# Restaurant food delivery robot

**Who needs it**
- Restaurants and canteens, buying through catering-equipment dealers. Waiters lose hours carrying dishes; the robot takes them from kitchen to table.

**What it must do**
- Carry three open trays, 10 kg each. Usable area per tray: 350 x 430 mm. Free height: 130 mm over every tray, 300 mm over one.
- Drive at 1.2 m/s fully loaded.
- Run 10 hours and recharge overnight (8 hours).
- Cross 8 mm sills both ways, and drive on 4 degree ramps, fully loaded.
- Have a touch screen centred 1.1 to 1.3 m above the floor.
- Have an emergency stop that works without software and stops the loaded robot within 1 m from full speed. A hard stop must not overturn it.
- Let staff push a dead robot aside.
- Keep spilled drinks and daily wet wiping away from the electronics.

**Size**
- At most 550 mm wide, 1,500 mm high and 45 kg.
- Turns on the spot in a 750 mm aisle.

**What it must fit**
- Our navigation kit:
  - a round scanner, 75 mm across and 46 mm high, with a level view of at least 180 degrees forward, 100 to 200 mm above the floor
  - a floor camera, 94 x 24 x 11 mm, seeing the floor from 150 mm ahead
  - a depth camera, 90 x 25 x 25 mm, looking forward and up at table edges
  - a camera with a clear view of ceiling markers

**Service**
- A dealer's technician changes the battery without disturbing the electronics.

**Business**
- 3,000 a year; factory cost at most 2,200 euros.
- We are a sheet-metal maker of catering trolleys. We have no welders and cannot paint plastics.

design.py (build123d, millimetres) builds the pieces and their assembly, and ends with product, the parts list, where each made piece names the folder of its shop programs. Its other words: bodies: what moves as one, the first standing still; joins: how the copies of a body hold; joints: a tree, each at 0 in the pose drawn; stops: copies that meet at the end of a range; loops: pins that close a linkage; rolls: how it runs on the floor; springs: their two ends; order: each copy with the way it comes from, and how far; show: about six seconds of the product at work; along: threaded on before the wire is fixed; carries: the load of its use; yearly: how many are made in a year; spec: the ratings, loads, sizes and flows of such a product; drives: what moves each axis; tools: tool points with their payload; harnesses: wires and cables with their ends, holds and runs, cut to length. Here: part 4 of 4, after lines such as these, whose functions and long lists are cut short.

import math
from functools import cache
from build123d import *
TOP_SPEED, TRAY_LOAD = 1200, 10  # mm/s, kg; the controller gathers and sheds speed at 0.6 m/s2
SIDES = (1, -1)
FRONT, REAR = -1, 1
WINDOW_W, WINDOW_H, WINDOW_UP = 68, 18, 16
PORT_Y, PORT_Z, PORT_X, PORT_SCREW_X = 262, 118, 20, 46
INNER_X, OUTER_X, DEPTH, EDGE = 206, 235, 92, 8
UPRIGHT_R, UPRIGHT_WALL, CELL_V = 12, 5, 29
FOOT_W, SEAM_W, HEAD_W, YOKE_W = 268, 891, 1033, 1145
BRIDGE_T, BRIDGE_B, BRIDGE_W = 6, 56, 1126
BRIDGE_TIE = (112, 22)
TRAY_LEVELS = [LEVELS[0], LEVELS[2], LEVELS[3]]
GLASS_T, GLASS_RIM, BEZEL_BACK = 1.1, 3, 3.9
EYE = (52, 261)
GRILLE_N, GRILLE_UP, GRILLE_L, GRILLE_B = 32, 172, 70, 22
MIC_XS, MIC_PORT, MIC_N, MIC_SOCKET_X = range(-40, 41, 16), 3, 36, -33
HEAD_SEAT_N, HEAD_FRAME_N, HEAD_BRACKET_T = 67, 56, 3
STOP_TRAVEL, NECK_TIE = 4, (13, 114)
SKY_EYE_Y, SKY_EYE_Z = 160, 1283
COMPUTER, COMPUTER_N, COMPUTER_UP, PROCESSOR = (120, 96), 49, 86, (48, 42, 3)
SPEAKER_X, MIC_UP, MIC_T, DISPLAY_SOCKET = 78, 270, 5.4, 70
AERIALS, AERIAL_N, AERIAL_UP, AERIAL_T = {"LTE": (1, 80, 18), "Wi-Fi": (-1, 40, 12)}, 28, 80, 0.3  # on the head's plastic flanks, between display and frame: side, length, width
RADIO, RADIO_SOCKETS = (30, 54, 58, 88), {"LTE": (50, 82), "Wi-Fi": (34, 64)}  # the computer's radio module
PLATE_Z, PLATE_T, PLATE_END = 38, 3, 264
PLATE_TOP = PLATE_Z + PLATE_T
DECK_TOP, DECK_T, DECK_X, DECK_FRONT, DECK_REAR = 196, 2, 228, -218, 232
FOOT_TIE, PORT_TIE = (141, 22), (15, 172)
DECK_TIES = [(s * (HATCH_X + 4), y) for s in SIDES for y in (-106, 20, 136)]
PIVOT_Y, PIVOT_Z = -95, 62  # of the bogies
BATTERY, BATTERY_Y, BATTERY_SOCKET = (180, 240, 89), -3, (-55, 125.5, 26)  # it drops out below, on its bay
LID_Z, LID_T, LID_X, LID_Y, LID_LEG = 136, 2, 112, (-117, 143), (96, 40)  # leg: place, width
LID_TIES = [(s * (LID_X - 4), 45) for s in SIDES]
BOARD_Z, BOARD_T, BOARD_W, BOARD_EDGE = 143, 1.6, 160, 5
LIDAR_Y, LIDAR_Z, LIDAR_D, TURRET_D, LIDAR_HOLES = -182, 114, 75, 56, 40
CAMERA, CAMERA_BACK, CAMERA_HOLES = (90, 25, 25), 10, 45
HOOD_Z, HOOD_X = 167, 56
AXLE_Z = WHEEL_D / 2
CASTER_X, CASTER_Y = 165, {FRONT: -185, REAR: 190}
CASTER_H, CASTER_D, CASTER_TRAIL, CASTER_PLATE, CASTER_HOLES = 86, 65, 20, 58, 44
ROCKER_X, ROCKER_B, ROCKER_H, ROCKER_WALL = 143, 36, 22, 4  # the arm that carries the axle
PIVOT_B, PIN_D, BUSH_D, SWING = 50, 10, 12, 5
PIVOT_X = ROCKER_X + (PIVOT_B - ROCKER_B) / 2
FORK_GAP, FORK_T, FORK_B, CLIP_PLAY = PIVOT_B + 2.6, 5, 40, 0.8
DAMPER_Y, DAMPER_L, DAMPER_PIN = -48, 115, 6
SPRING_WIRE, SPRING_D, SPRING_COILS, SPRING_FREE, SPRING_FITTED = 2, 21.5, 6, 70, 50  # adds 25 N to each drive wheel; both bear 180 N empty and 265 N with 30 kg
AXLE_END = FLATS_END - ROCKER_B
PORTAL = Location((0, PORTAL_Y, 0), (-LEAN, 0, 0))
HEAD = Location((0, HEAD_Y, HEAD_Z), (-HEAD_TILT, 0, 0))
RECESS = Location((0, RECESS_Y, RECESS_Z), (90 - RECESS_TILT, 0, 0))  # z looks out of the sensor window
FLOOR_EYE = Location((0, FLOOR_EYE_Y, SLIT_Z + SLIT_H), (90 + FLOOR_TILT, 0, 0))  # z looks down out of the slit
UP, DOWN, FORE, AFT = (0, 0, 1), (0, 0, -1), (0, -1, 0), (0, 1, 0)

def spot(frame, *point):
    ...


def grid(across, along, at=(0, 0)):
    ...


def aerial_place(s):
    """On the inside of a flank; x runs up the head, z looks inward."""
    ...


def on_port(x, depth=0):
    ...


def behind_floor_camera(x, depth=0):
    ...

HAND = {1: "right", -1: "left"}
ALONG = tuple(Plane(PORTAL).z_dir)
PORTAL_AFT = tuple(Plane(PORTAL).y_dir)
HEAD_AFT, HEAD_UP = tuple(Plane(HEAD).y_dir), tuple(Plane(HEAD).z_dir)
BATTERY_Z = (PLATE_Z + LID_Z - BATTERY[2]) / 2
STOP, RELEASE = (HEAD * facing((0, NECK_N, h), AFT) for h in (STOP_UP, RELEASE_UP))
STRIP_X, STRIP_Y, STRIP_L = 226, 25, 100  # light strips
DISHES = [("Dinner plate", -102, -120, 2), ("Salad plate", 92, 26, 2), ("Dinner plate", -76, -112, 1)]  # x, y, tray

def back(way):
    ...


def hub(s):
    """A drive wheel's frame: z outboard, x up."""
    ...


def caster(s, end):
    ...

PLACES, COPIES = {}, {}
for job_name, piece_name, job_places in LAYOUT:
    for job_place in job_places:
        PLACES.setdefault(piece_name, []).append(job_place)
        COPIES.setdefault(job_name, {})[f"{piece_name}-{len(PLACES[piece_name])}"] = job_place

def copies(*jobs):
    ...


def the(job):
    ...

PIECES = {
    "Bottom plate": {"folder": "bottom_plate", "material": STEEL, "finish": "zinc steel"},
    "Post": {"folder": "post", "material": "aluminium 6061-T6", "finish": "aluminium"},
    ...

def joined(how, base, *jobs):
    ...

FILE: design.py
def put(jobs, way=None, travel=60):
    names = [name for job in jobs.split(", ") for name in ([job] if job[0] == "@" else copies(job))]
    return [{"put": names, **({"from": way, "travel": travel} if way else {})}]


def drive(jobs, travel=14, sense=1):
    """Screws, nuts and pins come along their own axes."""
    steps = {}
    for job in jobs.split(", "):
        for name, place in COPIES[job].items():
            steps.setdefault(tuple(round(sense * c, 4) + 0 for c in Plane(place).z_dir), []).append(name)
    return [{"put": names, "from": way, "travel": travel} for way, names in steps.items()]


def group(name, steps):
    return [{"group": name, "steps": steps}]


def motor_steps(s):
    """Each bearing is pressed into its housing by its outer ring, and then slides on the axle."""
    h, out, inward = HAND[s], (s, 0, 0), (-s, 0, 0)
    return group(f"{h} motor", put(f"{h} axle") + put(f"{h} stator, {h} winding, {h} sensor board", out, 40)
                 + group(f"{h} rotor", put(f"{h} motor shell") + put(f"{h} outboard inner ring, {h} outboard outer ring", inward, 40) + put(f"{h} magnets", inward, 40) + put(f"{h} tyre", out, 50))
                 + put(f"@{h} rotor", out, 50)
                 + group(f"{h} cover", put(f"{h} motor cover") + put(f"{h} inboard inner ring, {h} inboard outer ring", out, 15) + put(f"{h} encoder ring", out, 10))
                 + put(f"@{h} cover", inward) + drive(f"{h} cover screws"))


def caster_steps(h, row):
    return put(f"{h} {row} caster plate, {h} {row} caster fork, {h} {row} caster wheel", DOWN) + drive(f"{h} {row} caster screws", 100)


def damper_bracket_steps(h):
    return group(f"{h} damper bracket", put(f"{h} damper bracket") + drive(f"{h} damper bracket nuts", 25)) + put(f"@{h} damper bracket", DOWN, 30)


def pivot_bracket_steps(h):
    return group(f"{h} pivot bracket", put(f"{h} pivot bracket") + put(f"{h} dowels", DOWN, 10)) + put(f"@{h} pivot bracket", UP, 20)


def rocker_steps(s):
    h, out = HAND[s], (s, 0, 0)
    return (group(f"{h} drive", put(f"{h} rocker") + drive(f"{h} bushes") + caster_steps(h, "front")
                  + motor_steps(s) + put(f"@{h} motor", UP, 30) + put(f"{h} block", UP) + drive(f"{h} block screws", 35)
                  + group(f"{h} strut", put(f"{h} damper rod") + put(f"{h} spring", UP, 40) + put(f"{h} damper tube", UP, 40)) + put(f"@{h} strut", UP, 30)
                  + drive(f"{h} lower pin", 42) + put(f"{h} lower clip", DOWN, 12))
            + put(f"@{h} drive", UP, 200) + put(f"{h} pivot pin", out) + put(f"{h} pivot clips", FORE, 16))


ORDER = (
    put("plate") + drive("plate nuts") + pivot_bracket_steps("right") + pivot_bracket_steps("left") + drive("suspension screws, rebound buffers", 20)
    + group("rear casters", put("rear bridge") + drive("right rear caster nuts, left rear caster nuts, rear bridge nuts", 50) + caster_steps("right", "rear") + caster_steps("left", "rear"))
    + put("@rear casters", UP) + drive("caster bridge screws")
    + rocker_steps(1) + rocker_steps(-1) + put("posts", UP, 110) + drive("post screws", 20) + put("light strips", UP, 110)
    + group("lid", put("lid") + drive("lid standoffs", sense=-1) + put("upper pads", DOWN, 100) + put("driver pad, resistor pads", UP, 10)) + put("@lid", UP, 160) + drive("lid screws")
    + put("controller board, driver board, power board", UP) + drive("board screws")
    + group("lidar", put("lidar bracket") + put("lidar base, lidar", UP, 20) + drive("lidar screws") + drive("status spacers") + put("status board", UP, 40) + drive("status screws")
            + group("collar", put("collar") + drive("status lenses")) + put("@collar", UP, 50) + drive("collar screws"))
    + put("@lidar", UP, 130) + drive("lidar bracket screws")
    + group("port", put("port bracket") + drive("port bracket nuts") + put("charge socket", AFT, 30) + put("power button, power plunger", AFT, 30) + drive("port nuts", 25)) + put("@port", UP) + drive("port bracket screws")
    + group("rear frame", put("rear frame") + drive("rear frame nuts")) + put("@rear frame", UP, 110) + drive("rear frame screws")
    + group("deck", put("deck") + drive("deck nuts, small deck nuts") + drive("signal standoffs", sense=-1) + damper_bracket_steps("right") + damper_bracket_steps("left") + drive("damper bracket screws")
            + drive("buffer stands") + drive("buffer screws, bump buffers", 20) + put("signal boards", AFT, 20) + drive("signal screws")
            + group("floor camera", put("hood") + drive("hood nuts, floor camera") + drive("floor camera screws", 8)) + put("@floor camera", DOWN, 20) + drive("hood screws")
            + group("depth camera", put("camera bracket") + drive("depth camera") + drive("camera screws", 8)) + put("@depth camera", UP, 20) + drive("camera bracket screws"))
    + put("@deck", UP) + drive("deck screws") + drive("right upper pin, left upper pin", 42) + put("right upper clip, left upper clip", FORE, 12)
    + put("right foot, left foot", UP, 40) + drive("sole screws", 24)
    + group("top cover", put("top cover") + [{"put": copies("cover seal"), "in_place": "wound"}]) + put("@top cover", ALONG, 170) + put("right foot cover, left foot cover", ALONG, 130)
    + group("portal", put("bridge") + put("upright heads", back(ALONG), 180) + put("uprights", back(ALONG), 40) + drive("bridge screws"))
    + put("@portal", ALONG, 100) + drive("foot screws", 24)
    + group("channel", put("channel") + drive("channel nuts")) + put("@channel", back(ALONG), 30) + put("yoke cover", ALONG, 260) + drive("yoke cover screws", 65)
    + group("head bracket", put("head bracket") + drive("head bracket nuts") + put("sky camera", UP, 20) + drive("sky camera screws") + drive("neck spacers"))
    + [{"put": ["@head bracket"], "path": [[4 * c for c in PORTAL_AFT], [40 * c for c in ALONG]]}] + drive("head bracket screws", 65)
    + put("yoke front", back(PORTAL_AFT)) + drive("yoke front screws")
    + group("head", put("housing") + drive("grilles") + drive("LTE aerial, Wi-Fi aerial", 4)
            + group("head frame", put("head frame") + drive("head nuts, speaker nuts") + drive("computer standoffs", sense=-1) + put("microphones", HEAD_UP, 10) + drive("microphone screws, microphone gasket")
                    + put("computer pad, speakers", back(HEAD_AFT), 40) + put("computer", back(HEAD_AFT), 40) + drive("computer screws, speaker screws"))
            + put("@head frame", back(HEAD_AFT)))
    + put("@head", back(HEAD_AFT), 40) + drive("head screws", 24)
    + group("face", put("bezel") + put("glass tape", back(HEAD_AFT), 10) + put("glass", back(HEAD_AFT), 10) + put("display, front camera", HEAD_AFT, 20) + drive("front camera screws")) + put("@face", back(HEAD_AFT), 30) + drive("bezel screws", 60)
    + group("neck", put("neck") + drive("sky window") + put("stop button, stop knob", HEAD_AFT, 35) + put("release button, release plunger", HEAD_AFT, 30) + drive("stop nut, release nut", 28))
    + put("@neck", AFT, 100) + drive("neck screws")
    + put("yoke rear", PORTAL_AFT) + drive("yoke rear screws", 24)
    + group("rear shell", put("rear shell") + put("light guides", DOWN, 15)) + put("@rear shell", AFT, 350) + group("band", put("band") + drive("lenses")) + put("@band", AFT, 350)
    + [{"put": [strip], "from": (s, 0, 0), "travel": 12} for s, strip in zip(SIDES, copies("strips"))]
    + group("front shell", put("front shell") + put("sensor window", AFT, 20) + drive("plaque tape") + drive("plaque")) + put("@front shell", FORE, 220)
    + drive("shell screws, flank screws, top screws", 48) + drive("screw caps") + put("pan", DOWN, 45) + drive("pan screws", 24)
    + group("battery", put("bay") + put("lower pads", UP, 40) + put("battery", UP, 40)) + put("@battery", DOWN, 140) + drive("bay screws", 24)
    + put("hatch gasket", UP, 10) + put("hatch", UP, 10) + drive("hatch screws")
    + [step for k in range(len(TRAY_LEVELS)) for step in group(f"carrier {k}", put(f"carrier {k}") + drive(f"carrier nuts {k}", 20)) + put(f"@carrier {k}", FORE, 100) + drive(f"carrier screws {k}")
       + put(f"shims {k}", ALONG, 25) + [{"put": copies(f"tray {k}"), "path": [[0, 0, 30], [0, -400, 0]]}] + drive(f"tray screws {k}", 30) + put(f"mat {k}", UP, 20)]
    + put("dishes", UP, 30))

BODIES = {"chassis": copies("plate"), "stop knob": copies("stop knob"), "power plunger": copies("power plunger"), "release plunger": copies("release plunger")}
JOINTS = [{"name": "emergency stop", "type": "slide", "on": "chassis", "moves": "stop knob", "at": spot(STOP, 0, 0, 0), "axis": back(HEAD_AFT), "range": [0, STOP_TRAVEL], "holds_by": copies("stop button", "stop knob")},
          {"name": "brake release", "type": "slide", "on": "chassis", "moves": "release plunger", "at": spot(RELEASE, 0, 0, 0), "axis": back(HEAD_AFT), "range": [0, 2], "holds_by": copies("release button", "release plunger")},
          {"name": "power button", "type": "slide", "on": "chassis", "moves": "power plunger", "at": spot(on_port(PORT_X), 0, 0, 0), "axis": FORE, "range": [0, 2], "holds_by": copies("power button", "power plunger")}]
JOINS = [
    *joined("glue", "bay", "lower pads"), *joined("press", "lid", "lid standoffs"), *joined("glue", "lid", "upper pads", "driver pad", "resistor pads"),
    *joined("press", "rear bridge", "right rear caster nuts", "left rear caster nuts", "rear bridge nuts"),
    *joined("press", "plate", "plate nuts"), *joined("glue", "plate", "light strips"), *joined("press", "hood", "hood nuts"), *joined("glue", "collar", "status lenses"),
    *joined("press", "rear frame", "rear frame nuts"), *joined("glue", "top cover", "hatch gasket", "cover seal"), *joined("glue", "microphones", "microphone gasket"),
    *joined("press", "deck", "deck nuts", "small deck nuts", "signal standoffs"),
    *joined("press", "channel", "channel nuts"), *joined("press", "head bracket", "head bracket nuts"), *joined("press", "head frame", "head nuts", "speaker nuts", "computer standoffs"),
    *joined("press", "port bracket", "port bracket nuts"), *(join for k in range(len(TRAY_LEVELS)) for join in joined("press", f"carrier {k}", f"carrier nuts {k}")),
    *joined("glue", "head frame", "computer pad"), *joined("glue", "housing", "grilles", "LTE aerial", "Wi-Fi aerial"), *joined("glue", "neck", "sky window"),
    *joined("glue", "bezel", "glass tape", "display"), *joined("glue", "glass tape", "glass"),
    *joined("glue", "band", "lenses"), *joined("glue", "rear shell", "light guides"), *joined("glue", "front shell", "sensor window", "plaque tape"), *joined("glue", "plaque tape", "plaque"),
    *joined("glue", "top cover", "screw caps"), *([strip, upright, "snap"] for strip, upright in zip(copies("strips"), copies("uprights"))),
    *([the(f"mat {k}"), the(f"tray {k}"), "rests"] for k in range(len(TRAY_LEVELS))),
    *([dish, the(f"mat {k}"), "rests"] for dish, (*_, k) in zip(copies("dishes"), DISHES))]
STOPS, LOOPS, SPRINGS, DRIVES, WHEELS = [], [], [], [], []
SIDEWAYS = (1, 0, 0)

for side, hand in HAND.items():
    own = lambda jobs: copies(*(f"{hand} {job}" for job in jobs.split(", ")))
    eye = (side * ROCKER_X, DAMPER_Y)
    BODIES |= {
        f"{hand} rocker": own("rocker, bushes, block, block screws, axle, stator, winding, sensor board, inboard inner ring, outboard inner ring, lower pin, lower clip, front caster plate, front caster screws"),
        f"{hand} wheel": own("motor shell, magnets, tyre, motor cover, encoder ring, cover screws, inboard outer ring, outboard outer ring"),
        f"{hand} damper tube": own("damper tube, spring"), f"{hand} damper rod": own("damper rod")}
    JOINTS += [
        {"name": f"{hand} suspension", "type": "hinge", "on": "chassis", "moves": f"{hand} rocker", "at": (side * PIVOT_X, PIVOT_Y, PIVOT_Z), "axis": SIDEWAYS, "range": [-SWING, SWING]},
        {"name": f"{hand} wheel", "type": "hinge", "on": f"{hand} rocker", "moves": f"{hand} wheel", "at": spot(hub(side), 0, 0, 0), "axis": SIDEWAYS},
        {"name": f"{hand} damper eye", "type": "hinge", "on": "chassis", "moves": f"{hand} damper tube", "at": (*eye, PIVOT_Z + DAMPER_L), "axis": SIDEWAYS},
        {"name": f"{hand} damper stroke", "type": "slide", "on": f"{hand} damper tube", "moves": f"{hand} damper rod", "at": (*eye, PIVOT_Z + DAMPER_L / 2), "axis": UP}]
    for row, label, mount in ((FRONT, "front", f"{hand} rocker"), (REAR, "rear", "chassis")):
        swivel, roller = f"{hand} {label} caster fork", f"{hand} {label} caster wheel"
        BODIES |= {swivel: copies(swivel), roller: copies(roller)}
        JOINTS += [{"name": f"{hand} {label} swivel", "type": "hinge", "on": mount, "moves": swivel, "at": spot(caster(side, row), 0, 0, -10), "axis": UP},
                   {"name": roller, "type": "hinge", "on": swivel, "moves": roller, "at": (side * CASTER_X, CASTER_Y[row] + CASTER_TRAIL, CASTER_D / 2), "axis": SIDEWAYS}]
        WHEELS.append([roller, the(roller)])
    JOINS += [*joined("press", f"{hand} rocker", f"{hand} bushes"), *joined("press", f"{hand} axle", f"{hand} stator"), *joined("press", f"{hand} motor shell", f"{hand} outboard outer ring"),
              *joined("press", f"{hand} motor cover", f"{hand} inboard outer ring"), *joined("glue", f"{hand} motor shell", f"{hand} magnets", f"{hand} tyre"), *joined("glue", f"{hand} motor cover", f"{hand} encoder ring")]
    JOINS += [*joined("press", f"{hand} damper bracket", f"{hand} damper bracket nuts"), *joined("press", f"{hand} pivot bracket", f"{hand} dowels")]
    STOPS += [{"joint": f"{hand} suspension", "at": angle, "between": [the(f"{hand} {job}"), copies(buffers)[SIDES.index(side)]]}
              for angle, job, buffers in ((SWING, "block", "bump buffers"), (-SWING, "rocker", "rebound buffers"))]
    LOOPS.append({"between": [f"{hand} damper rod", f"{hand} rocker"], "at": (*eye, PIVOT_Z), "axis": SIDEWAYS})
    SPRINGS.append({"copy": the(f"{hand} spring"), "from": [f"{hand} damper tube", (*eye, PIVOT_Z + (DAMPER_L + SPRING_FITTED) / 2)], "to": [f"{hand} damper rod", (*eye, PIVOT_Z + (DAMPER_L - SPRING_FITTED) / 2)]})
    DRIVES.append({"joint": f"{hand} wheel", "by": own("stator, magnets"), "rated": 5, "peak": 10, "speed": round(math.degrees(TOP_SPEED / AXLE_Z)), "brake": False})
    WHEELS.append([f"{hand} wheel", the(f"{hand} tyre")])


# ---------------------------------------------------------------- wiring

PHASES = "UVW"
FEEDBACK = ["HALL_U", "HALL_V", "HALL_W", "ENC_A", "ENC_B"]
CONTROL_LINK = ["+12V", "+5V", "GND", "HOLD", "BUTTON", "DRIVE_ON", "STOP_SENSE", "PACK_SENSE", "BUS_SENSE", "PLUGGED"]
DRIVE_LINK = [*(net for m in "LR" for net in (*(f"{m}_{name}" for name in FEEDBACK), *(f"{m}_PWM_{p}" for p in PHASES), f"{m}_ENABLE", "GND", f"{m}_AMPS_U", f"{m}_AMPS_V")), "GND", "+5V"]
COLOURS = ["red", "black", "yellow", "green", "blue", "white", "orange", "violet"]


def socket(board, ref, **more):
    return {"board": the(f"{board} board"), "ref": ref, **more}


def end(copy, by, at, out, row=SIDEWAYS, **more):
    return {"on": copy, "by": by, "at": at, "out": out, "row": row, **more}


def on_computer(x, by, **more):
    return end(the("computer"), by, spot(HEAD, x, COMPUTER_N - 5, COMPUTER_UP + COMPUTER[1] / 2), HEAD_UP, **more)


def tie(copy, at, along, **more):
    return {"tie": copy, "at": at, "along": along, **more}


def stuck(by, copy, at, along, **more):
    return {"by": by, "on": copy, "at": at, "along": along, **more}


def wires(nets, size, amps, a="a", b="b", first=1):
    """Pin for pin from one end to the other."""
    colour = lambda k, net: "black" if net == "GND" else "red" if net[0] == "+" or len(nets) == 2 and not k else COLOURS[2 + k % 6]
    return [[net, f"{a}.{k + first}", f"{b}.{k + 1}", f"{size} {'red' if nets[0] == 'GND' and k else colour(k, net)}", amps] for k, net in enumerate(nets)]


def lead(name, after, a, b, way, holds=None, **conductors):
    """A harness without branches."""
    return {"name": name, "after": after, "ends": {"a": a, "b": b}, "holds": holds or {}, "runs": [["a", *way, "b"]], **conductors}


def in_head(*points):
    return [spot(HEAD, *p) for p in points]


def motor_harness(s, power, sensors):
    hand, m, (x, y) = HAND[s], HAND[s][0].upper(), LID_TIES[0]
    mirrored = lambda *points: [(s * x, y, z) for x, y, z in points]
    return {"name": f"Motor {hand}", "after": BOARDS_IN,  # plugged then, but threaded through the axle when the motor is built
            "ends": {"coils": end(the(f"{hand} stator"), "lead", spot(hub(s), 27, 0, -4), DOWN, AFT), "sensors": end(the(f"{hand} sensor board"), "lead", spot(hub(s), 32, 0, -13), DOWN, AFT),
                     "bridge": socket("driver", power, fitted_in_place=True), "feedback": socket("driver", sensors, fitted_in_place=True)},
            "holds": {"slot": stuck("glue", the(f"{hand} axle"), spot(hub(s), 9, 0, -5), DOWN, after=the(f"{hand} sensor board")),  # potted in the axle
                      "mouth": stuck("glue", the(f"{hand} axle"), spot(hub(s), 0, 0, AXLE_END + 3), SIDEWAYS, after=the(f"{hand} sensor board")),
                      "lid": tie(the("lid"), (s * x, y, LID_Z + LID_T + 3), AFT)},
            "runs": [["coils", 19, "slot"], ["sensors", 26, "slot"],
                     {"via": ["slot", 70, spot(hub(s), 1, 0, -14), "mouth", 185, *mirrored((111, 4, 70), (105, 22, 71), (108, 50, 76), (122, 74, 96), (126, 78, 122), (115, 64, 141)), "lid"], "cover": "braid"},
                     ["lid", 37, *mirrored((103, 26, 146)), "bridge"], ["lid", 70, *mirrored((110, 20, 141), (102, 4, 145)), "feedback"]],
            "wires": [[f"{m}_{p}", f"coils.{k + 1}", f"bridge.{2 - s * (k - 1)}", f"AWG18 silicone {COLOURS[2 + k]}", 10] for k, p in enumerate(PHASES)]
            + wires(["+5V", "GND", *(f"{m}_{name}" for name in FEEDBACK)], "AWG30 PTFE", 0.05, "sensors", "feedback")}


def lamp_harnesses(s, strip, signal):
    hand, k, leg = HAND[s], SIDES.index(s), s * (PIVOT_X + FORK_GAP / 2 + FORK_T + 1.2)
    under = {name: tie(the("deck"), (s * DECK_TIES[0][0], place, DECK_TOP - DECK_T - 1.3), AFT) for name, place in (("rear", DECK_TIES[2][1]), ("middle", DECK_TIES[1][1]))}
    return [lead(f"Light strip {hand}", BOARDS_IN, end(copies("light strips")[k], "lead", (s * STRIP_X, STRIP_Y - STRIP_L / 2, PLATE_TOP + 1.3), FORE), socket("controller", strip),
                 [62, (s * 227, -60, 43), "plate", 128, (s * 214, -102, 56), (s * 186, -103, 105), "leg", 150, (leg, -110, 162), (s * 177, -119, 168), (s * 160, -112, 172), (s * 110, -98, 174), (s * 84, -93, 168)],
                 {"plate": stuck("tape", the("plate"), (s * STRIP_X, -84, PLATE_TOP + 1.2), FORE), "leg": tie(the(f"{hand} pivot bracket"), (leg, PIVOT_Y - 8, 145), UP)},
                 wires=wires(["+12V", "RED", "GREEN", "BLUE"], "AWG28", 0.1)),
            lead(f"Turn signal {hand}", "@deck", {"board": copies("signal boards")[k], "ref": "J1"}, socket("controller", signal),
                 [148, (s * 91, 226, 144), (s * 95, 205, 146), (s * 112, 174, 178), "rear", 120, "middle", 145, (s * 100, -40, 190), (s * 72, -74, 178)], under, wires=wires(["+12V", f"GND>{hand[0].upper()}_TURN"], "AWG26", 0.03))]


def rear_panel():
    return {"name": "Rear panel", "after": the("port bracket screws"), "holds": {"tie": tie(the("rear bridge"), (*PORT_TIE, CASTER_H + PLATE_T + 2.6), AFT)},
            "ends": {"socket": end(the("charge socket"), "solder", spot(on_port(-PORT_X), 0, 0, -18), FORE, pitch=4), "charge": socket("power", "J2"),
                     "button": end(the("power button"), "solder", spot(on_port(PORT_X), 0, 0, -22), FORE, pitch=6), "push": socket("power", "J5", keyed="a red housing and header")},
            "runs": [["socket", 90, (0, 205, 105), "tie", 145, (28, 148, 125), (45, 135, 180), "charge"], ["button", 75, (18, 205, 105), "tie"], ["tie", 135, (34, 150, 120), (59, 132, 168), "push"]],
            "wires": wires(["CHARGE", "GND"], "AWG18 silicone", 5, "socket", "charge") + [["PILOT", "socket.3", "charge.3", "AWG22 yellow", 0.01]] + wires(["PUSH", "GND"], "AWG26", 0.01, "button", "push")}


def in_channel(s, w):
    """The middle of an upright's rear cable channel."""
    return spot(PORTAL, s * (INNER_X + 14), CELL_V + 6, w)


def inline(s, by, w, way, mates):
    """Half of a plug pair at the portal's foot, behind the upright's strip."""
    return end(copies("uprights")[SIDES.index(s)], by, in_channel(s, w), way, mates=mates, after=PORTAL_ON)


def foot_way(s, r):
    """The tie on the deck, and points from there up beside the foot's tongue; r is the bundle's radius."""
    return {"deck": tie(the("deck"), (s * FOOT_TIE[0], FOOT_TIE[1], DECK_TOP + r), SIDEWAYS)}, [(s * 185, 22, 212), (s * 207, 22, 231), in_channel(s, FOOT_W)]


def upright_way(s, r):
    """Holds and points up the open channel, over the yoke's bridge and into the neck."""
    holds = {"yoke": tie(the("bridge"), spot(PORTAL, s * BRIDGE_TIE[0], BRIDGE_TIE[1], BRIDGE_W + r), SIDEWAYS),
             "neck": tie(the("head bracket"), spot(HEAD, s * NECK_TIE[0], HEAD_SEAT_N + HEAD_BRACKET_T + r, NECK_TIE[1]), HEAD_UP, after=HEAD_ON)}
    return holds, [in_channel(s, 750), in_channel(s, HEAD_W), spot(PORTAL, s * 210, CELL_V + 5.5, 1078), spot(PORTAL, s * 160, BRIDGE_TIE[1], 1113)]


def head_supply():
    (deck, low), (holds, high) = foot_way(1, 2.4), upright_way(1, 2.4)
    supply, loop, release = ["+12V", "GND"], ["AUX", "STOP_LOOP", "+12V", "STOP_CALL"], ["RELEASE_FEED", "RELEASE"]
    feet = lambda way, other: {name: inline(1, by, w, way, f"{other} supply and stop loop.{name}") for name, by, w in (("release foot", "JST SM 2", 345), ("foot", "JST SM 6", 415))}
    stop = end(the("stop button"), "spade 2.8", spot(STOP, 0, 0, -26), back(HEAD_AFT), pins={str(k): spot(STOP, *p, -26) for k, p in enumerate(grid(7, 7), 1)})
    return [{"name": "Base supply and stop loop", "after": FEET_ON, "holds": deck | {"fork": {"at": in_channel(1, FOOT_W + 14), "along": ALONG}},
             "ends": {"board": socket("power", "J4"), **feet(back(ALONG), "Head")},
             "runs": [["board", 150, (70, 88, 186), (95, 35, 204), "deck", 130, *low[:-1], "fork", 55, "release foot"], ["fork", 125, "foot"]],
             "wires": wires(supply, "AWG22", 1.7, "board", "foot") + wires(supply + loop, "AWG22", 0.1, "board", "foot")[2:] + wires(release, "AWG26", 0.05, "board", "release foot", 7)},
            {"name": "Head supply and stop loop", "after": PORTAL_ON, "holds": holds | {"fork": {"at": in_channel(1, 490), "along": ALONG}},
             "ends": {**feet(ALONG, "Base"), "computer": on_computer(15, "JST XH 2", after=HEAD_ON), "stop": stop,
                      "release": end(the("release button"), "spade 2.8", spot(RELEASE, 0, 0, -22), back(HEAD_AFT), pitch=6)},
             "runs": [["foot", 65, "fork"], ["release foot", 140, "fork"], {"via": ["fork", 709, *high, "yoke"], "cover": "braid"},
                      ["yoke", 135, spot(PORTAL, 45, 2, BRIDGE_W + 12), "neck", 130, *in_head((14, 76, 168), (15, 52, 176)), "computer"], ["neck", 85, *in_head((18, 80, 152), (4, 76, 152)), "stop"],
                      ["neck", 95, *in_head((24, 82, 150), (14, 80, 170)), "release"]],
             "wires": wires(supply, "AWG22", 1.7, "foot", "computer") + wires(loop, "AWG22", 0.1, "foot", "stop", 3) + wires(release, "AWG26", 0.05, "release foot", "release")}]


def data_cables(usb, can):
    cores = [[net, str(k), str(k), colour, 0.05] for k, (net, colour) in enumerate((("CAN_H", "yellow"), ("CAN_L", "green"), ("GND", "black")), 1)]
    return [{"kind": "USB cable", "d": 3.5, "from": usb, "to": "usb foot", "amps": 0.4}, {"kind": "3x0.14 twisted pair cable", "d": 3, "from": can, "to": "can foot", "cores": cores}]


def head_data():
    (deck, low), (holds, high) = foot_way(-1, 3.4), upright_way(-1, 3.4)
    feet = lambda way, other: {name: inline(-1, by, w, way, f"{other}.{name}") for name, by, w in (("usb foot", "USB-C", 345), ("can foot", "JST SM 3", 415))}
    return [{"name": "Base data", "after": FEET_ON,
             "holds": deck | {"front": tie(the("deck"), (-DECK_TIES[0][0], DECK_TIES[0][1], DECK_TOP + 3), AFT), "fork": {"at": in_channel(-1, FOOT_W + 14), "along": ALONG}},
             "ends": {"camera": end(the("depth camera"), "USB-C", spot(RECESS, -CAMERA[0] / 2, WINDOW_UP, -CAMERA_BACK - 16), (-1, 0, 0), tuple(Plane(RECESS).z_dir)),
                      "controller": socket("controller", "J3"), **feet(back(ALONG), "Head data")},
             "runs": [["camera", 150, (-110, -190, 210), "front", 148, (-115, -5, 200), "deck", 128, *low[:-1], "fork", 43, "usb foot"], ["controller", 148, (-72, -84, 190), (-100, -130, 208), "front"], ["fork", 122, "can foot"]],
             "cables": data_cables("camera", "controller")},
            {"name": "Head data", "after": PORTAL_ON, "holds": holds | {"fork": {"at": in_channel(-1, 490), "along": ALONG}},
             "ends": {"usb": on_computer(-19, "USB-C", after=HEAD_ON), "can": on_computer(-6, "JST PH 3", after=HEAD_ON), **feet(ALONG, "Base data")},
             "runs": [["usb foot", 127, "fork", 718, *high, "yoke", 135, spot(PORTAL, -45, 2, BRIDGE_W + 12), "neck", 125, *in_head((-17, 78, 168), (-18, 54, 179)), "usb"],
                      ["can foot", 66, "fork"], ["neck", 130, *in_head((-10, 77, 168), (-7, 52, 174)), "can"]],
             "cables": data_cables("usb", "can")}]


def aerial_lead(band, way, holds=None):
    s, (x, h) = AERIALS[band][0], RADIO_SOCKETS[band]
    return lead(f"{band} aerial", FRAME_IN, end(the(f"{band} aerial"), "lead", spot(HEAD * aerial_place(s), -3, 0, 1.3), back(HEAD_UP), HEAD_AFT),
                end(the("computer"), "U.FL", spot(HEAD, x, COMPUTER_N - BOARD_T - 3.7, h), back(HEAD_AFT), HEAD_UP, exit=(s, 0, 0)), way, holds,
                cables=[{"kind": "coax", "d": 1.13, "from": "a", "to": "b", "amps": 0.1}])


BOARDS_IN, FEET_ON, PORTAL_ON, HEAD_ON, FRAME_IN = the("board screws"), the("sole screws"), the("foot screws"), the("head screws"), "@head frame"
USB = [{"kind": "4x0.08 screened USB cable", "d": 2.4, "from": "a", "to": "b",
        "cores": [[net, str(k), str(k), colour, 0.2] for k, (net, colour) in enumerate((("VBUS", "red"), ("USB_DM", "white"), ("USB_DP", "green"), ("GND", "black")), 1)]}]

# Rails
#   PACK    battery, 25.2 V, 14 A at full drive, 25 A fuse; charged through the rear socket at 29.4 V 5 A, 8 A fuse
#   VDRIVE  PACK through the main switch, a 15 A fuse and the stop relay, 12 A: both bridges, and their own 12 V gate supply;
#           205 ohm past the relay charges the bridges, and a diode past it returns braking current to the battery
#   AUX     PACK through the main switch and a 3 A fuse: both converters, and the stop loop with its three relay coils, 0.05 A
#   RELEASE PACK ahead of the main switch, through a 0.1 A resettable fuse and the release button: the two brake relays' coils, 0.04 A
#   +12V    converter on the power board, 3 A: computer with all it feeds 1.7 A, lamps 0.3 A behind a 0.75 A resettable fuse
#   +5V     converter on the power board, 3 A: controller, lidar, floor camera, Hall sensors and encoders, 0.9 A behind a 1.5 A resettable fuse
# Loads and inputs
#   hub motors                 driver J3, J4 (10 A, 20 A peak)   Motor right, left; they brake electrically
#   brake relays               driver J7, power J7               Brake release: without coil current they close the windings through resistors
#   brake release button       power J4, one open contact        Base and Head supply and stop loop: frees the wheels while it is held, also with the robot off or stopped
#   Hall sensors, encoders     driver J5, J6                     Motor right, left, then Drive link to the controller's timers
#   emergency stop             power J4, two closed contacts     Base and Head supply and stop loop: one feeds the three coils, one tells the controller
#   charge socket, button      power J2, J5                      Rear panel; the charger's plug holds the relays off
#   lidar, floor camera        controller J4, J11                a lead each
#   lamps and light strips     controller J5 to J9               Status lamps, Light strip, Turn signal
#   depth camera, CAN          computer                          Base data, Head data
#   display, cameras, sound    computer                          a lead each
#   LTE and Wi-Fi aerials      computer's radio module           a coax lead each
HARNESSES = [
    lead("Battery", BOARDS_IN, end(the("battery"), "XT60", spot(Pos(0, BATTERY_Y, BATTERY_Z), *BATTERY_SOCKET), UP), socket("power", "J1"),  # its loop lets the battery down to be unplugged
         [190, *((BATTERY_SOCKET[0], y, z) for y, z in ((135, 104), (185, 106), (203, 128), (188, 148)))], wires=wires(["GND", "PACK"], "AWG12 silicone", 14)),
    lead("Drive supply", BOARDS_IN, socket("power", "J3"), socket("driver", "J1"), [120, (10, 69, 196)], wires=wires(["GND", "VDRIVE"], "AWG16 silicone", 12)),
    lead("Control link", BOARDS_IN, socket("power", "J6"), socket("controller", "J1"), [150, (55, 50, 174), (55, -32, 174)], wires=wires([f"{net}_LINK>{net}" if net[0] == "+" else net for net in CONTROL_LINK], "AWG26", 0.9)),
    lead("Brake release", BOARDS_IN, socket("power", "J7"), socket("driver", "J7"), [85, (-2, 70, 182)], wires=wires(["BRAKE_FEED", "BRAKE_RETURN"], "AWG24", 0.04)),
    lead("Drive link", BOARDS_IN, socket("driver", "J2", exit=FORE), socket("controller", "J2", exit=AFT), [24], cables=[{"kind": "ribbon 26-way", "from": "a", "to": "b", "amps": 0.1}]),
    rear_panel(), motor_harness(1, "J3", "J5"), motor_harness(-1, "J4", "J6"), *lamp_harnesses(1, "J6", "J8"), *lamp_harnesses(-1, "J7", "J9"),
    lead("Lidar", the("lidar bracket screws"), end(the("lidar base"), "JST GH 4", (0, LIDAR_Y + LIDAR_D / 2 + 1, LIDAR_Z + 8), AFT), socket("controller", "J4"),
         [85, (-3, -128, 133), (-6, -122, 146), (-10, -116, 166)], wires=wires(["+5V", "GND", "LIDAR_TX", "LIDAR_RX"], "AWG26", 0.4)),
    lead("Status lamps", the("lidar bracket screws"), socket("status", "J1"), socket("controller", "J5"),
         [85, (12, -226, 117), (39, -216, 117), "tape", 125, (41, -155, 119), (36, -132, 126), (30, -122, 142), (28, -113, 166)],
         {"tape": stuck("tape", the("lidar base"), (LIDAR_D / 2 + 1, LIDAR_Y, LIDAR_Z + 4), AFT)}, wires=wires(["+12V", "GND>STATUS"], "AWG26", 0.02)),
    lead("Floor camera", "@deck", end(the("floor camera"), "JST GH 4", spot(behind_floor_camera(0), 0, 0, 0), back(Plane(FLOOR_EYE).z_dir), after=the("floor camera screws")), socket("controller", "J11"),
         [88, (-8, -200, 180), "tape", 75, (-28, -118, 177), (-30, -103, 170)], {"tape": stuck("tape", the("hood"), (-26, -150, HOOD_Z + DECK_T + 1.3), AFT, after=the("floor camera screws"))},
         wires=wires(["+5V", "GND", "FLOOR_TX", "FLOOR_RX"], "AWG26", 0.2)),
    *head_supply(), *head_data(),
    *(lead(f"Speaker {HAND[s]}", FRAME_IN, end(speaker, "lead", spot(HEAD, s * (SPEAKER_X - 9), 41, GRILLE_UP - 10), (-s, 0, 0), HEAD_AFT), on_computer(s * 44, "JST PH 2"),
           [45, *in_head((s * 50, 41, 157))], wires=wires([f"SPEAKER_{HAND[s][0].upper()}_{pole}" for pole in "PN"], "AWG26", 0.9)) for s, speaker in zip(SIDES, copies("speakers"))),
    aerial_lead("LTE", [70, *in_head((80, 32, 60), (68, 38, 74))]),
    aerial_lead("Wi-Fi", [75, *in_head((-78, 33, 58)), "tape", 75], {"tape": stuck("tape", the("computer"), spot(HEAD, -36, COMPUTER_N - BOARD_T - 0.8, RADIO_SOCKETS["Wi-Fi"][1]), SIDEWAYS)}),
    lead("Microphones", FRAME_IN, end(the("microphones"), "JST GH 4", spot(HEAD, MIC_SOCKET_X, MIC_N, MIC_UP), back(HEAD_UP)), on_computer(MIC_SOCKET_X, "JST GH 4"), [140, *in_head((MIC_SOCKET_X, 26, 200))], cables=USB),
    lead("Ceiling camera", HEAD_ON, end(the("sky camera"), "JST GH 4", (-12, SKY_EYE_Y + 4.5, SKY_EYE_Z + 6.5), AFT), on_computer(4, "JST GH 4"),
         [105, (-10, 186, 1278), (-5, 165, 1266), "tape", 90, *in_head((3, 68, 182), (4, 48, 174))],
         {"tape": stuck("tape", the("head bracket"), spot(HEAD, 0, HEAD_SEAT_N + HEAD_BRACKET_T + 1.3, 204), HEAD_UP)}, cables=USB),
    lead("Front camera", HEAD_ON, on_computer(30, "JST GH 4"), end(the("front camera"), "JST GH 4", spot(HEAD, EYE[0], BEZEL_BACK + 9.4, EYE[1] - 10), back(HEAD_UP)),
         [165, *in_head((32, 32, 165), (8, 24, 195), (45, 18, 222))], cables=USB),
    lead("Display", HEAD_ON, end(the("computer"), "FFC 40", spot(HEAD, 0, COMPUTER_N - 3, COMPUTER_UP - COMPUTER[1] / 2), back(HEAD_UP)),
         end(the("display"), "FFC 40", spot(HEAD, 0, BEZEL_BACK + 6, DISPLAY_SOCKET), back(HEAD_UP)), [100, *in_head((0, 27, 16))], cables=[{"kind": "FFC 40-way 0.5 pitch", "from": "a", "to": "b", "amps": 0.4}]),
]

SWIVELS = [f"{hand} {label} swivel" for hand in HAND.values() for label in ("front", "rear")]

product = {
    "name": "Restaurant food delivery robot",
    "yearly": 3000,
    "pieces": PIECES,
    "bodies": BODIES,
    "joins": JOINS,
    "joints": JOINTS,
    "stops": STOPS,
    "loops": LOOPS,
    "springs": SPRINGS,
    "drives": DRIVES,
    "rolls": {"along": FORE, "wheels": WHEELS},
    "tools": [{"on": the(f"tray {k}"), "at": (0, 0, z), "payload_kg": TRAY_LOAD} for k, z in enumerate(TRAY_LEVELS)],
    "carries": [{"on": copies(f"tray {k}"), "newtons": 10 * TRAY_LOAD} for k in range(len(TRAY_LEVELS))],
    "harnesses": HARNESSES,
    "order": ORDER,
    "spec": {"size": [500, 558, 1345], "grams": 38000, "volts": 25.2, "watts": 50, "run_hours": 10},  # watts: an estimate of the mean draw on a shift
    "show": [{"light": True, "seconds": 0.4}, {"move": {"roll": 800}, "seconds": 2.4}, {"move": dict.fromkeys(SWIVELS, 180), "seconds": 1}, {"move": {"roll": 0}, "seconds": 2.4}],
}
